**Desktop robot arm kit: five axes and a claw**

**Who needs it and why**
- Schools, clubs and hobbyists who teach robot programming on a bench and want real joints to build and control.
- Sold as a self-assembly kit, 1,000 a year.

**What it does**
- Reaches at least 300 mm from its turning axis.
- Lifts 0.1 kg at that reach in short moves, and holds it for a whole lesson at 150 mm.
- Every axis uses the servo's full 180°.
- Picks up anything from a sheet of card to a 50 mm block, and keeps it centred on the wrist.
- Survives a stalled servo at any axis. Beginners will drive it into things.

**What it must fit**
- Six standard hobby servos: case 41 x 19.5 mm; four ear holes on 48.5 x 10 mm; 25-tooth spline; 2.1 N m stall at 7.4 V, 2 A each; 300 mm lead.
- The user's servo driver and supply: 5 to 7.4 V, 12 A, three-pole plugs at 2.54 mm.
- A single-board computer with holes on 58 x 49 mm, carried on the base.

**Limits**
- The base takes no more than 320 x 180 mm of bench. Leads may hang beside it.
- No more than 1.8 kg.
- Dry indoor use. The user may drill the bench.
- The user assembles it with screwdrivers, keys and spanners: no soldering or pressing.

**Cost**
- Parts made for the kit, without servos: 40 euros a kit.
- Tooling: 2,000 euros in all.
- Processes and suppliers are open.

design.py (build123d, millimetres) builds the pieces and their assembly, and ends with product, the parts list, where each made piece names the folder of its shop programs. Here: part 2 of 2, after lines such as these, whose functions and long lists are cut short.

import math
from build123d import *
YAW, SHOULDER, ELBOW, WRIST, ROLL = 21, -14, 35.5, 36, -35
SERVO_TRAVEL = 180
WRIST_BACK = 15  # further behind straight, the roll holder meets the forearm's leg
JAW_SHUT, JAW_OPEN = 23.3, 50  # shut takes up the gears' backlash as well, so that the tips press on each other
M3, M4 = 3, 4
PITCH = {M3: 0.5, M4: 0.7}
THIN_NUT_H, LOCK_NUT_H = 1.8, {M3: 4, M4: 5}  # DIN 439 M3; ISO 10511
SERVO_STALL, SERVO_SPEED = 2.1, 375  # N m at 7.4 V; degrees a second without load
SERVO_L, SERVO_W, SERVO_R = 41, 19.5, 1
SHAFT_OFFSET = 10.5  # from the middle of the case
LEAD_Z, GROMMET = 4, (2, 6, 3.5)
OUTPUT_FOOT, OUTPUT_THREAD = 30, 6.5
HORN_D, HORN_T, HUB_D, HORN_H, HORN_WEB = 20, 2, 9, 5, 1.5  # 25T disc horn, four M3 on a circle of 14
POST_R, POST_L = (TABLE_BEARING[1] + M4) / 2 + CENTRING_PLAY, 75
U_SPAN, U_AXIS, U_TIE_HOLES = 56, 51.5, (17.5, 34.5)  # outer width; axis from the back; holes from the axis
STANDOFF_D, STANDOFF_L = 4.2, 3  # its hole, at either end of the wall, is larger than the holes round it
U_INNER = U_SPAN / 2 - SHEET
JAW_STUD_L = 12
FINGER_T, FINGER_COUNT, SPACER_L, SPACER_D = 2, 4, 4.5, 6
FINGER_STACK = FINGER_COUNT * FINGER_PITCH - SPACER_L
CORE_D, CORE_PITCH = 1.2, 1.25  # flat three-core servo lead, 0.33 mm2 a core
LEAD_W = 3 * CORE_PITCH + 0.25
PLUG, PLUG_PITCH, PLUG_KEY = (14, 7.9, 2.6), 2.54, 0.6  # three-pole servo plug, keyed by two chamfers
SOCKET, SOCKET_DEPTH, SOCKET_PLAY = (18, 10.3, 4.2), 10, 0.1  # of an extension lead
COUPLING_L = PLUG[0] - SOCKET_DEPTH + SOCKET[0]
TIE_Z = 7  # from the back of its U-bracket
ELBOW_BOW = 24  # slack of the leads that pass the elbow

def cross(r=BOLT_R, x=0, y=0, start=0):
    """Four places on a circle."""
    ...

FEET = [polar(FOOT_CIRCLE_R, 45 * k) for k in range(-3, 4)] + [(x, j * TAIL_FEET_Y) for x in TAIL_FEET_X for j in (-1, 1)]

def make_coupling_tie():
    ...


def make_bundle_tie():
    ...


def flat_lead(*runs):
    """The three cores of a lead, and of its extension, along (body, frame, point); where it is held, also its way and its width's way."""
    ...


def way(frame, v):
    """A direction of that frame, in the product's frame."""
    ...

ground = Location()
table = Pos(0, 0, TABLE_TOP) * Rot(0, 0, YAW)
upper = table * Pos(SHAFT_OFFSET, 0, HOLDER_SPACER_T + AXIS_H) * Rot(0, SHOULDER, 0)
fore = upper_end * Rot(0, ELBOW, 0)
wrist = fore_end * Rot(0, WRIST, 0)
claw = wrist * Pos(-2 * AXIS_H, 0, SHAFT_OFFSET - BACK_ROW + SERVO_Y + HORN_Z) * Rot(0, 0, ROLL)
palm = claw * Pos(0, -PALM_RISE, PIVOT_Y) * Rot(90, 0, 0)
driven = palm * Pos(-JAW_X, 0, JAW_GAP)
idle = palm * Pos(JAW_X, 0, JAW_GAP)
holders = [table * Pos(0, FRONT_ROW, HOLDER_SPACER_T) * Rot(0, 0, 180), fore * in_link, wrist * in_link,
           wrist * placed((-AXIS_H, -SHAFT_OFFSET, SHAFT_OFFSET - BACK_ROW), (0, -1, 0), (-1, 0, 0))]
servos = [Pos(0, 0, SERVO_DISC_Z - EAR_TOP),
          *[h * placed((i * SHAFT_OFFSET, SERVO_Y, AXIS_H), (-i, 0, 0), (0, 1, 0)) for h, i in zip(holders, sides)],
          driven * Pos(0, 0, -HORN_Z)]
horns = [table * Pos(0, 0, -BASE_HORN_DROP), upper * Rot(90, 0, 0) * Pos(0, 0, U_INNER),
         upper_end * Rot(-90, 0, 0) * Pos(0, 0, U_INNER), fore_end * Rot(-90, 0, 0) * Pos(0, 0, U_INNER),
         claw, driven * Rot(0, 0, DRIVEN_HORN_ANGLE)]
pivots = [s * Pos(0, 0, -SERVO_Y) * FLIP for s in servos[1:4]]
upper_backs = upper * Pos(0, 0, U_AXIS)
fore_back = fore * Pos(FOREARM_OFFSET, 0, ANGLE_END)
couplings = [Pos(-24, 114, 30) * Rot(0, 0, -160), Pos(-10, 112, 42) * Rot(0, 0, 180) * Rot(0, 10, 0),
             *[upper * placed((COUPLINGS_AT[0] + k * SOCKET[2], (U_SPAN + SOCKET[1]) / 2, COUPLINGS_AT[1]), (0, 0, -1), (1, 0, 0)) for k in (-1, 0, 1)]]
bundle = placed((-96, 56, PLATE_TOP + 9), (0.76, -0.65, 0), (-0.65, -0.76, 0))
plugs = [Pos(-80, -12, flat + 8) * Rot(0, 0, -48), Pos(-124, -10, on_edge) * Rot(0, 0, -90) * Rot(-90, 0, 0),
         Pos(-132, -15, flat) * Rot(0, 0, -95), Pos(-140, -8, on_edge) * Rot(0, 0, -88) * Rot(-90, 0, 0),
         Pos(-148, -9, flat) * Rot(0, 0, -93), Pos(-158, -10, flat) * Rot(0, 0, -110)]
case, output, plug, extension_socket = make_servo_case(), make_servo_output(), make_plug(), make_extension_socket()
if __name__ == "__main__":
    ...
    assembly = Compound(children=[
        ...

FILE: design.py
        bundle * Rot(0, 0, 180) * make_bundle_tie(),  # Bundle tie-1
        upper_backs * Pos(0, U_INNER, TIE_Z) * make_coupling_tie(),  # Coupling tie-1
        *[c * plug for c in [plugs[0], *couplings]],  # Plug
        *[c * Pos(PLUG[0] - SOCKET_DEPTH, 0, 0) * extension_socket for c in couplings],  # Extension socket
        *[p * plug for p in plugs[1:]],  # Extension plug
    ])

    # ------------------------------------------------------------ leads
    X, Y, Z = (1, 0, 0), (0, 1, 0), (0, 0, 1)
    BACK_X, DOWN = (-1, 0, 0), (0, 0, -1)
    FRAMES = {"base": ground, "turntable": table, "upper arm": upper, "forearm": fore, "wrist": wrist, "claw": claw}
    SERVO_BODIES = ["base", "turntable", "forearm", "wrist", "wrist", "claw"]
    LEG_FACE = U_SPAN / 2 + CORE_D / 2 + 0.1

    def on(body, *points):
        return [(body, FRAMES[body], p) for p in points]

    def coupling(k, end):
        """Where lead k enters its own plug (end 0), or its extension leaves the socket (end 1)."""
        return "base" if k < 3 else "upper arm", couplings[k - 1], (end * COUPLING_L, 0, 0), X, Y

    def down_the_forearm(lane):
        """Through the forearm's tie, then in a bow that is long enough for the straight elbow"""
        x, y = lane * LEAD_W, U_SPAN / 2 + 4 + 1.5 * lane
        return [*on("forearm", (x / 2 - 11, y + 1, 78)), ("forearm", fore_back, (x - 6, LEG_FACE, TIE_Z), DOWN, X),
                *on("forearm", (7 + x / 2, y + ELBOW_BOW / 3, 36), (19, y + ELBOW_BOW, 14), (27, y + ELBOW_BOW, -2)),
                *on("upper arm", (16 + x / 2, y + ELBOW_BOW / 2, 78))]

    def behind(k, first=0, last=4):
        """A slack loop behind the turntable, enough for the arm turned away and laid flat"""
        return on("base", *[(x, y + 1.5 * k, z) for x, y, z in [(8, 88, 58), (0, 108, 34), (-28, 114, 22), (-60, 96, 22)][first:last]])

    def to_the_plug(k, *points):
        """Through the bundle's tie and over the tail."""
        column, layer = (1 if k < 3 else -1) * LEAD_W / 2, (k % 3 - 1) * (CORE_D + 0.2)
        return [("base", bundle, (column, layer, -20)), ("base", bundle, (column, layer, 0), Z, X), *on("base", *points),
                ("base", plugs[k], (0, 0, 0), X, Y)]

    # Each servo's own lead of 300, and its extension. The shoulder's dips under the lowest sweep of the upper arm.
    routes = [
        [[*on("base", (-28, 8, 27), (-45, 35, 24), (-62, 66, 22)), *to_the_plug(0, (-99, 32, 23), (-91, 6, 23))]],
        [[*on("turntable", (43, 17, 9), (58, 22, 1.2), (68, 23, 0.5), (81, 27, 0), (90, 38, 0.5), (91, 48, 4), (86, 58, 9), (73, 68, 14),
              (57, 72, 17), (45, 70, 16), (38, 66, 8), (33, 69, -6)), *behind(1, last=2), coupling(1, 0)],
         [coupling(1, 1), *behind(1, first=3), *to_the_plug(1, (-107, 34, 22), (-118, 10, 20))]],
        [[*on("forearm", (-2.5, -16.5, -18.5), (-15, -19, -21)),
          *on("upper arm", (-36, -11, 100), (-43, 0, 102), (-39, 14, 99), (-31, 26, 94), (-14, 32, 78)),
          ("upper arm", upper_backs, (-6, LEG_FACE, TIE_Z), DOWN, X), *on("upper arm", (-5, LEG_FACE + 2, 40)),
          *on("turntable", (12, 40, 29), (22, 55, 12), (25, 66, -3)), *behind(2, last=1), coupling(2, 0)],
         [coupling(2, 1), *on("base", (-50, 110, 32), (-66, 96, 24)), *to_the_plug(2, (-111, 33, 20), (-126, 6, 17))]],
        [[*on("wrist", (-2.5, -16.5, -18), (-12, -19, -20.5), (-23, -11, -21), (-30, 0, -19), (-32, 13, -14), (-27, 25, -12), (-16, 32, -16)),
          *down_the_forearm(-1), coupling(3, 0)],
         [coupling(3, 1), *on("turntable", (16, 40, 31), (24, 53, 12), (28, 64, -3)), *behind(3),
          *to_the_plug(3, (-114, 38, 22), (-133, 15, 20))]],
        [[*on("wrist", (-31, 19, 6), (-37, 26, 3), (-31, 34, -2), (-17, 34, -12)), *down_the_forearm(0), coupling(4, 0)],
         [coupling(4, 1), *on("turntable", (21, 39, 36), (29, 54, 12), (31, 64, -3)), *behind(4),
          *to_the_plug(4, (-117, 39, 21), (-139, 15, 18))]],
        [[*on("claw", (-37, 28.5, 29), (-46, 24, 25), (-51, 16.5, 12)), *on("wrist", (-59, 30, 36), (-46, 33, 18), (-32, 37, 4), (-15, 37, -11)),
          *down_the_forearm(1), coupling(5, 0)],
         [coupling(5, 1), *on("turntable", (26, 42, 36), (35, 54, 18), (36, 63, 1)), *behind(5),
          *to_the_plug(5, (-120, 39, 20), (-144, 14, 16))]],
    ]
    grommet = (SHAFT_OFFSET - SERVO_L / 2 - GROMMET[0], 0, LEAD_Z)
    cables = [core for body, servo, (own, *extension) in zip(SERVO_BODIES, servos, routes)
              for core in flat_lead([(body, servo, grommet, BACK_X, Y), *own], *extension)]

    # ------------------------------------------------------------ order of assembly
    def some(name, first, count=1):
        return [f"{name}-{first + k}" for k in range(count)]

    def four(name, group=1):
        return some(name, 4 * group - 3, 4)

    def put(copies, frame, side, travel=30):
        return {"put": [copies] if isinstance(copies, str) else copies, "from": way(frame, side), "travel": travel}

    def put_by(copies, frame, *moves):
        return {"put": [copies] if isinstance(copies, str) else copies, "path": [list((frame * Pos(*m)).position - frame.position) for m in moves]}

    def group(name, first, *steps):
        return {"group": name, "steps": [{"put": [first]}, *steps]}

    def servo_unit(k):
        return [f"Servo case-{k}", f"Servo output-{k}"]

    def servo_into_holder(k):
        servo = servos[k - 1]
        return [put(servo_unit(k), holders[k - 2], Z, 40), put(four("Ear screw", k), servo, Z),
                put_by(four("Ear nut", k), holders[k - 2], (0, -4, 0), (0, 0, 25)), put(f"Horn-{k}", servo, Z)]

    def pivot_bearing(k):
        return put([f"Pivot bearing inner-{k}", f"Pivot bearing outer-{k}"], pivots[k - 1], DOWN, 10)

    def clinch(k):
        return put(f"Pivot standoff-{k}", pivots[k - 1], DOWN, 10)

    def close_joint(k):
        """The pivot screw goes in first, and holds the fork on its axis for the horn screws."""
        return [put(f"Pivot screw-{k}", pivots[k - 1], Z), put([*four("Horn screw", k + 1), f"Centre screw-{k}"], horns[k], Z)]

    def jaw(k, carrier_name):
        fingers, spacers = four("Finger", k), some("Finger spacer", 6 * k - 5, 6)
        steps = [put(f"Carrier screw-{k}", palm, Z, 40), put(fingers[0], palm, DOWN, 40), put(f"Finger screw-{k}", palm, Z, 40)]
        for n in range(1, FINGER_COUNT):
            steps += [put(spacers[2 * n - 2:2 * n], palm, DOWN, 40), put(fingers[n], palm, DOWN, 40)]
        return [carrier_name, *steps, put([f"Carrier nut-{k}", f"Finger nut-{k}"], palm, DOWN)]

    # Each servo is driven to its middle before its horn goes on. Threads without a lock nut get medium thread locker,
    # except at the acrylic, which it would craze. Screws on plastic, posts and disc screws take 0.25 N m, the others 0.6.
    # The carrier screws take 1.3 N m: their friction then holds three times what the stalled claw puts on a finger stack.
    # The nuts under the servo disc are tightened after the table has been turned through its travel. The jaw's lock nut is
    # run down until the idle jaw no longer rocks, and no further.
    order = [
        group("drive disc", "Drive disc-1", put("Horn-1", ground, DOWN), put(four("Horn screw"), ground, Z)),
        group("base drive", "Servo disc-1", put(servo_unit(1), ground, DOWN), put(four("Ear screw"), ground, Z),
              put_by(some("Ear nut", 1, 2), ground, (0, 0, -4), (-10, 0, 0)), put(some("Ear nut", 3, 2), ground, DOWN)),
        group("shoulder seat", "Servo holder-1", clinch(1), put(four("Shoulder screw"), ground, Z, 40), put("Holder spacer-1", ground, DOWN),
              put("Turning disc-1", ground, DOWN), put(four("Holder nut"), ground, DOWN)),
        group("turntable", "Bearing ring-1", put(four("Post"), ground, Z, 80),
              put(["Turntable bearing outer-1", "Turntable bearing inner-1", *some("Turntable bearing seal", 1, 2)], ground, DOWN, 80),
              put("Bearing ring-2", ground, DOWN, 80), put(four("Upper sleeve"), ground, DOWN, 80), put("@drive disc", ground, DOWN, 80),
              put("@shoulder seat", ground, Z), put(four("Disc screw"), ground, Z, 50), put(four("Disc nut"), ground, DOWN, 80),
              put("@base drive", ground, DOWN, 80), put(four("Post nut"), ground, DOWN, 60), put(four("Post nut", 2), ground, DOWN)),
        group("upper arm", "U bracket-1", put("U bracket-2", upper, Z), put(four("Bracket screw"), upper, DOWN, 70),
              put(four("Bracket nut"), upper, Z, 70), pivot_bearing(1), pivot_bearing(2)),
        group("forearm", "U bracket-3", put("Forearm angle-1", fore, DOWN), put(four("Bracket screw", 2), fore, DOWN, 50),
              put(four("Bracket nut", 2), fore, Z, 70), pivot_bearing(3), put("Servo holder-2", fore, X, 40), clinch(2),
              put(four("Holder screw"), fore, X, 40), put(four("Holder nut", 2), fore, BACK_X), *servo_into_holder(3)),
        group("wrist", "Servo holder-3", clinch(3), put("Servo holder-4", wrist, BACK_X),
              put(four("Wrist screw"), wrist, X), put(four("Wrist nut"), wrist, BACK_X), *servo_into_holder(4), *servo_into_holder(5),
              put("Wrist angle-1", claw, Z), put([*four("Claw horn screw"), "Claw centre screw-1"], claw, Z)),
        group("driven jaw", *jaw(1, "Driven carrier-1"), put("Horn-6", palm, DOWN), put(four("Claw horn screw", 2), palm, Z)),
        group("idle jaw", *jaw(2, "Idle carrier-1"), put(["Jaw bearing inner-1", "Jaw bearing outer-1"], palm, Z)),
        group("tooth cover", "Tooth cover-1", put(some("Cover screw", 1, 2), palm, Z), put(some("Cover spacer", 1, 2), palm, DOWN)),
        group("claw", "Claw plate-1", put("Jaw pivot-1", palm, DOWN), put(four("Spacer screw"), palm, Z), put(four("Servo spacer"), palm, DOWN),
              put("Thrust washer-1", palm, Z), put("@idle jaw", palm, Z, 40), put("Jaw washer-1", palm, Z), put("Jaw nut-1", palm, Z),
              put(servo_unit(6), palm, DOWN),
              put_by(some("Claw ear screw", 1, 2), palm, (0, 0, -9), (-15, 0, 0)), put(some("Claw ear screw", 3, 2), palm, DOWN, 40),
              put("@driven jaw", palm, Z, 40), put("Claw centre screw-2", palm, Z),
              put("@tooth cover", palm, Z), put(some("Cover nut", 1, 2), palm, DOWN)),
        {"put": ["Base plate-1"]},
        put(some("Foot screw", 1, len(FEET)), ground, Z), put(some("Foot", 1, len(FEET)), ground, DOWN),
        put("@turntable", ground, Z), put(four("Lower sleeve"), ground, DOWN),
        *servo_into_holder(2),
        put("@upper arm", upper, Z, 60), *close_joint(1),
        put("@forearm", fore, Z, 60), *close_joint(2),
        put("@wrist", wrist, Z, 60), *close_joint(3),
        put("@claw", claw, Z), put(some("Claw plate screw", 1, 2), palm, Z), put(some("Claw plate nut", 1, 2), palm, DOWN),
        *[group(f"coupling {k}", f"Extension socket-{k}", put(f"Plug-{k + 1}", c, BACK_X)) for k, c in enumerate(couplings, 1)],
        *[put(f"@coupling {k}", c, Y) for k, c in enumerate(couplings, 1)],
        put(["Plug-1", *some("Extension plug", 1, 5)], ground, Z),
        {"put": ["Arm tie-1", "Coupling tie-1", "Bundle tie-1"], "in_place": "tied"},
    ]

    # ------------------------------------------------------------ product
    def made(name, material, finish):
        return {name: {"folder": name.lower().replace(" ", "_"), "material": material, "finish": finish}}

    def bought(what, *names, **more):
        return {name: {"bought": what, **more} for name in names}

    def thread(male, d, start, end, places=((0, 0),)):
        return [{"male": male, "d": d, "pitch": PITCH[d], "from": [x, y, start], "to": [x, y, end]} for x, y in places]

    def small_head_screw(name, length):
        return bought(f"pan-head screw JIS B 1111 M4x{length}, cross recess", name, threads=thread(True, M4, 0, -length), **plated)

    def hinge(name, parent, child, frame, axis, low, high):
        return {"name": name, "type": "hinge", "on": parent, "moves": child, "at": list(frame.position), "axis": way(frame, axis), "range": [low, high]}

    def travel(drawn, back=SERVO_TRAVEL / 2):
        return -back - drawn, SERVO_TRAVEL - back - drawn

    def horn_set(k):
        if k == 1:
            screws = four("Horn screw")
        elif k < 5:
            screws = [*four("Horn screw", k), f"Centre screw-{k - 1}"]
        else:
            screws = [*four("Claw horn screw", k - 4), f"Claw centre screw-{k - 4}"]
        return [f"Servo output-{k}", f"Horn-{k}", *screws]

    def servo_set(k):
        return [f"Servo case-{k}", f"Servo holder-{k - 1}", *four("Ear screw", k), *four("Ear nut", k)]

    def pivot_set(k):
        return [f"Pivot {part}-{k}" for part in ("standoff", "bearing inner", "screw")]

    def finger_set(k):
        return [*four("Finger", k), *some("Finger spacer", 6 * k - 5, 6), f"Carrier screw-{k}", f"Carrier nut-{k}", f"Finger screw-{k}", f"Finger nut-{k}"]

    ALUMINIUM, BRASS, BLACK = "aluminium 5052-H32", "brass C360", "black anodised"
    GEAR_STEEL = "stainless steel 420"
    SERVO = "standard hobby servo, metal gears, 5 to 7.4 V, 2 A, 2.1 N m, with potentiometer and control board"
    TABLE_UNIT = "ball bearing 6815-2RS, 75 x 95 x 10"
    EXTENSION = "servo extension lead with keyed socket and plug, three poles at 2.54, 7.4 V DC 3 A"
    AXES = ["turntable", "shoulder", "elbow", "wrist pitch", "wrist roll", "grip"]
    steel = {"material": "steel", "finish": "steel"}
    plated = {"material": "steel", "finish": "zinc steel"}
    black_plastic = {"material": "PA6", "finish": "black plastic"}

    product = {
        "name": "Five-axis desktop servo arm with geared claw",
        "yearly": 1000,
        "pieces": {
            **made("Base plate", "acrylic", "#0c0c0e plastic"),
            **made("Foot", "PA6", "white plastic"),
            **made("Bearing ring", ALUMINIUM, BLACK),
            **made("Turning disc", ALUMINIUM, BLACK),
            **made("Drive disc", "aluminium 6061-T6", "aluminium"),
            **made("Holder spacer", ALUMINIUM, BLACK),
            **made("Servo disc", ALUMINIUM, BLACK),
            **made("Upper sleeve", BRASS, "brass"),
            **made("Lower sleeve", BRASS, "brass"),
            **made("Servo holder", ALUMINIUM, BLACK),
            **made("U bracket", ALUMINIUM, BLACK),
            **made("Forearm angle", ALUMINIUM, BLACK),
            **made("Wrist angle", ALUMINIUM, "aluminium"),
            **made("Claw plate", ALUMINIUM, "aluminium"),
            **made("Driven carrier", GEAR_STEEL, "stainless steel"),
            **made("Idle carrier", GEAR_STEEL, "stainless steel"),
            **made("Finger", ALUMINIUM, "aluminium"),
            **made("Thrust washer", "acetal (POM)", "black plastic"),
            **made("Tooth cover", ALUMINIUM, "aluminium"),
            **made("Cover spacer", BRASS, "brass"),
            **made("Finger spacer", BRASS, "brass"),
            **made("Servo spacer", BRASS, "brass"),
            **bought(SERVO, "Servo case", grams=60, **black_plastic),
            **bought(SERVO, "Servo output", grams=2, material="brass", finish="brass", threads=thread(False, M3, -HORN_WEB, -HORN_WEB - OUTPUT_THREAD)),
            **bought("25T disc horn, 20 across, four M3 on a circle of 14", "Horn", material="aluminium 6061-T6", finish="aluminium",
                     threads=thread(False, M3, 0, -HORN_T, cross())),
            **bought(TABLE_UNIT, "Turntable bearing outer", grams=88, **steel),
            **bought(TABLE_UNIT, "Turntable bearing inner", grams=60, **steel),
            **bought(TABLE_UNIT, "Turntable bearing seal", grams=1, material="rubber NBR", finish="black rubber"),
            **bought("flanged ball bearing F693ZZ, 3 x 8 x 4", "Pivot bearing outer", "Pivot bearing inner", **steel),
            **bought("flanged ball bearing F684ZZ, 4 x 9 x 4", "Jaw bearing outer", "Jaw bearing inner", **steel),
            **bought("ISO7045 M3x6", "Horn screw", "Centre screw"),
            **bought("ISO7045 M3x8", "Bracket screw", "Pivot screw"),
            **bought("ISO7045 M3x12", "Foot screw"),
            **bought("ISO7045 M3x16", "Cover screw"),
            **bought("button-head screw with collar M3x8, hexagon socket", "Claw ear screw", threads=thread(True, M3, 0, -8), **plated),
            **small_head_screw("Ear screw", 8),
            **small_head_screw("Disc screw", 20),
            **bought(f"button-head screw M4x{POST_L}, cross recess", "Post", threads=thread(True, M4, 0, -POST_L), **plated),
            **bought("ISO4762 M3x6", "Claw horn screw", "Claw centre screw", finish="zinc steel"),
            **bought("ISO4762 M3x8", "Claw plate screw", finish="zinc steel"),
            **bought("ISO4762 M3x25", "Finger screw", finish="zinc steel"),
            **bought("ISO4762 M3x30", "Carrier screw", finish="zinc steel"),
            **bought(f"STUD M4x{JAW_STUD_L}", "Jaw pivot", finish="zinc steel"),
            **bought(f"STANDOFF M3x{STANDOFF_L}", "Pivot standoff", finish="zinc steel"),
            **bought("wafer-head screw M3x6, cross recess", "Wrist screw", threads=thread(True, M3, 0, -6), **plated),
            **bought("wafer-head screw M3x8, cross recess", "Holder screw", "Spacer screw", threads=thread(True, M3, 0, -8), **plated),
            **bought("wafer-head screw M3x10, cross recess", "Shoulder screw", threads=thread(True, M3, 0, -10), **plated),
            **bought("ISO4032 M3", "Holder nut", "Bracket nut", "Claw plate nut", "Finger nut", "Cover nut"),
            **bought("thin hexagon nut DIN 439 M3, 1.8 high", "Wrist nut", threads=thread(False, M3, 0, THIN_NUT_H), **plated),
            **bought("ISO4032 M4", "Post nut", "Disc nut", "Ear nut"),
            **bought("ISO10511 M3", "Carrier nut"),
            **bought("ISO10511 M4", "Jaw nut"),
            **bought("shim washer 4 x 6 x 0.5", "Jaw washer", **steel),
            **bought("cable tie 2.5 x 100", "Arm tie", "Coupling tie", "Bundle tie", flexible=True, **black_plastic),
            **bought("servo plug, three poles at 2.54, 7.4 V DC 3 A", "Plug", **black_plastic),
            **bought(EXTENSION, "Extension socket", "Extension plug", **black_plastic),
        },
        "bodies": {
            "base": ["Base plate-1"],
            "turntable": ["Turntable bearing inner-1", "Turning disc-1", "Drive disc-1", *four("Disc screw"), *four("Disc nut"), *horn_set(1),
                          *servo_set(2), "Holder spacer-1", *four("Shoulder screw"), *four("Holder nut"), *pivot_set(1)],
            "upper arm": [*some("U bracket", 1, 2), *four("Bracket screw"), *four("Bracket nut"), *horn_set(2), *horn_set(3),
                          *some("Pivot bearing outer", 1, 2), "Coupling tie-1", *some("Plug", 4, 3), *some("Extension socket", 3, 3)],
            "forearm": ["U bracket-3", "Forearm angle-1", *four("Bracket screw", 2), *four("Bracket nut", 2), *servo_set(3), *pivot_set(2),
                        *four("Holder screw"), *four("Holder nut", 2), *horn_set(4), "Pivot bearing outer-3", "Arm tie-1"],
            "wrist": [*servo_set(4), *servo_set(5), *pivot_set(3), *four("Wrist screw"), *four("Wrist nut")],
            "claw": ["Claw plate-1", "Wrist angle-1", *horn_set(5), *some("Claw plate screw", 1, 2), *some("Claw plate nut", 1, 2),
                     "Servo case-6", *four("Servo spacer"), *four("Spacer screw"), *four("Claw ear screw"),
                     "Jaw pivot-1", "Thrust washer-1", "Jaw bearing inner-1", "Jaw washer-1", "Jaw nut-1",
                     "Tooth cover-1", *some("Cover spacer", 1, 2), *some("Cover screw", 1, 2), *some("Cover nut", 1, 2)],
            "driven jaw": ["Driven carrier-1", *horn_set(6), *finger_set(1)],
            "idle jaw": ["Idle carrier-1", "Jaw bearing outer-1", *finger_set(2)],
        },
        "joins": [*[[f"Pivot bearing outer-{k}", f"U bracket-{k}", "press"] for k in (1, 2, 3)], ["Jaw bearing outer-1", "Idle carrier-1", "press"],
                  *[[f"Pivot standoff-{k}", f"Servo holder-{k}", "press"] for k in (1, 2, 3)], ["Jaw pivot-1", "Claw plate-1", "press"],
                  *[[f"Plug-{k + 1}", f"Extension socket-{k}", "press"] for k in range(1, 6)],
                  ["Arm tie-1", "U bracket-3", "tie"], ["Coupling tie-1", "U bracket-2", "tie"],
                  *[["Coupling tie-1", f"Extension socket-{k}", "tie"] for k in (3, 4, 5)]],
        "joints": [
            hinge("turntable", "base", "turntable", table, Z, *travel(YAW)),
            hinge("shoulder", "turntable", "upper arm", upper, Y, *travel(SHOULDER)),
            hinge("elbow", "upper arm", "forearm", fore, Y, *travel(ELBOW)),
            hinge("wrist pitch", "forearm", "wrist", wrist, Y, *travel(WRIST, WRIST_BACK)),
            hinge("wrist roll", "wrist", "claw", claw, Z, *travel(ROLL)),
            hinge("grip", "claw", "driven jaw", driven, Z, -JAW_SHUT, JAW_OPEN),
            hinge("idle jaw", "claw", "idle jaw", idle, Z, -JAW_OPEN, JAW_SHUT),
        ],
        "couples": [{"follows": "idle jaw", "drive": "grip", "ratio": -1, "between": ["Idle carrier-1", "Driven carrier-1"]}],
        # The claw grips by position: it is sent about 2 degrees past the touch, and the payload needs 0.2 N m. Its parts bear
        # the stall, but the servo for seconds only.
        "drives": [{"joint": axis, "by": servo_unit(k + 1), "rated": SERVO_STALL / 2, "peak": SERVO_STALL, "speed": SERVO_SPEED, "brake": False}
                   for k, axis in enumerate(AXES)],
        "tools": [{"on": "Claw plate-1", "at": list((palm * Pos(0, 55, -FINGER_STACK / 2)).position), "payload_kg": 0.1}],
        # One rail: 7.4 V (the servos run from 5 V up), 12 A, from the user's fused supply, stop switch and 16-channel PWM driver,
        # which are no part of the kit.
        # Plugs 1 to 6 go to channels 0 to 5: turntable, shoulder, elbow, wrist pitch, wrist roll, grip.
        # Each lead is brown (0 V), red (supply, 2 A at stall) and orange (50 Hz pulse), and reaches the servo's own
        # control board, which drives its motor and reads its potentiometer. There are no brakes, fans or other sensors.
        # A servo has 300 of lead. Shoulder and elbow go on by extensions of 200, wrist pitch, roll and grip by extensions of 400.
        "cables": cables,
        "order": order,
        "show": [
            {"move": {"turntable": -50, "shoulder": 45, "elbow": 35, "wrist pitch": 35, "wrist roll": -ROLL, "grip": 25}, "seconds": 1.6},
            {"move": {"grip": -18}, "seconds": 0.6},
            {"move": {"turntable": 0, "shoulder": 10, "elbow": 10, "wrist pitch": 10}, "seconds": 1},
            {"move": {"turntable": 55, "shoulder": 45, "elbow": 35, "wrist pitch": 35, "wrist roll": 110}, "seconds": 1.3},
            {"move": {"grip": 25}, "seconds": 0.5},
            {"move": {axis: 0 for axis in AXES}, "seconds": 1.4},
        ],
        # It stands on its feet in this pose, but tips when stretched out sideways or forward, so the user screws it to a table
        # by the four lower sleeves, with M4 screws from below that suit the table's thickness. Each sees 21 N at most.
        "stands": False,
        "mounted": ["Base plate-1"],
        "spec": {
            "grams": 1540,
            "volts": 7.4,
            "mates": [[sleeve, "M4"] for sleeve in four("Lower sleeve")],
            "work": [{"drive": "grip", "by": "motor", "rated": 1000 * SERVO_STALL, "out": "idle jaw", "travel": JAW_SHUT + JAW_OPEN,
                      "newtons": 1000 * SERVO_STALL / 2}],  # the two jaws share the stall torque
            "loads": [{"joint": axis, "newton_metres": SERVO_STALL} for axis in AXES],
        },
    }
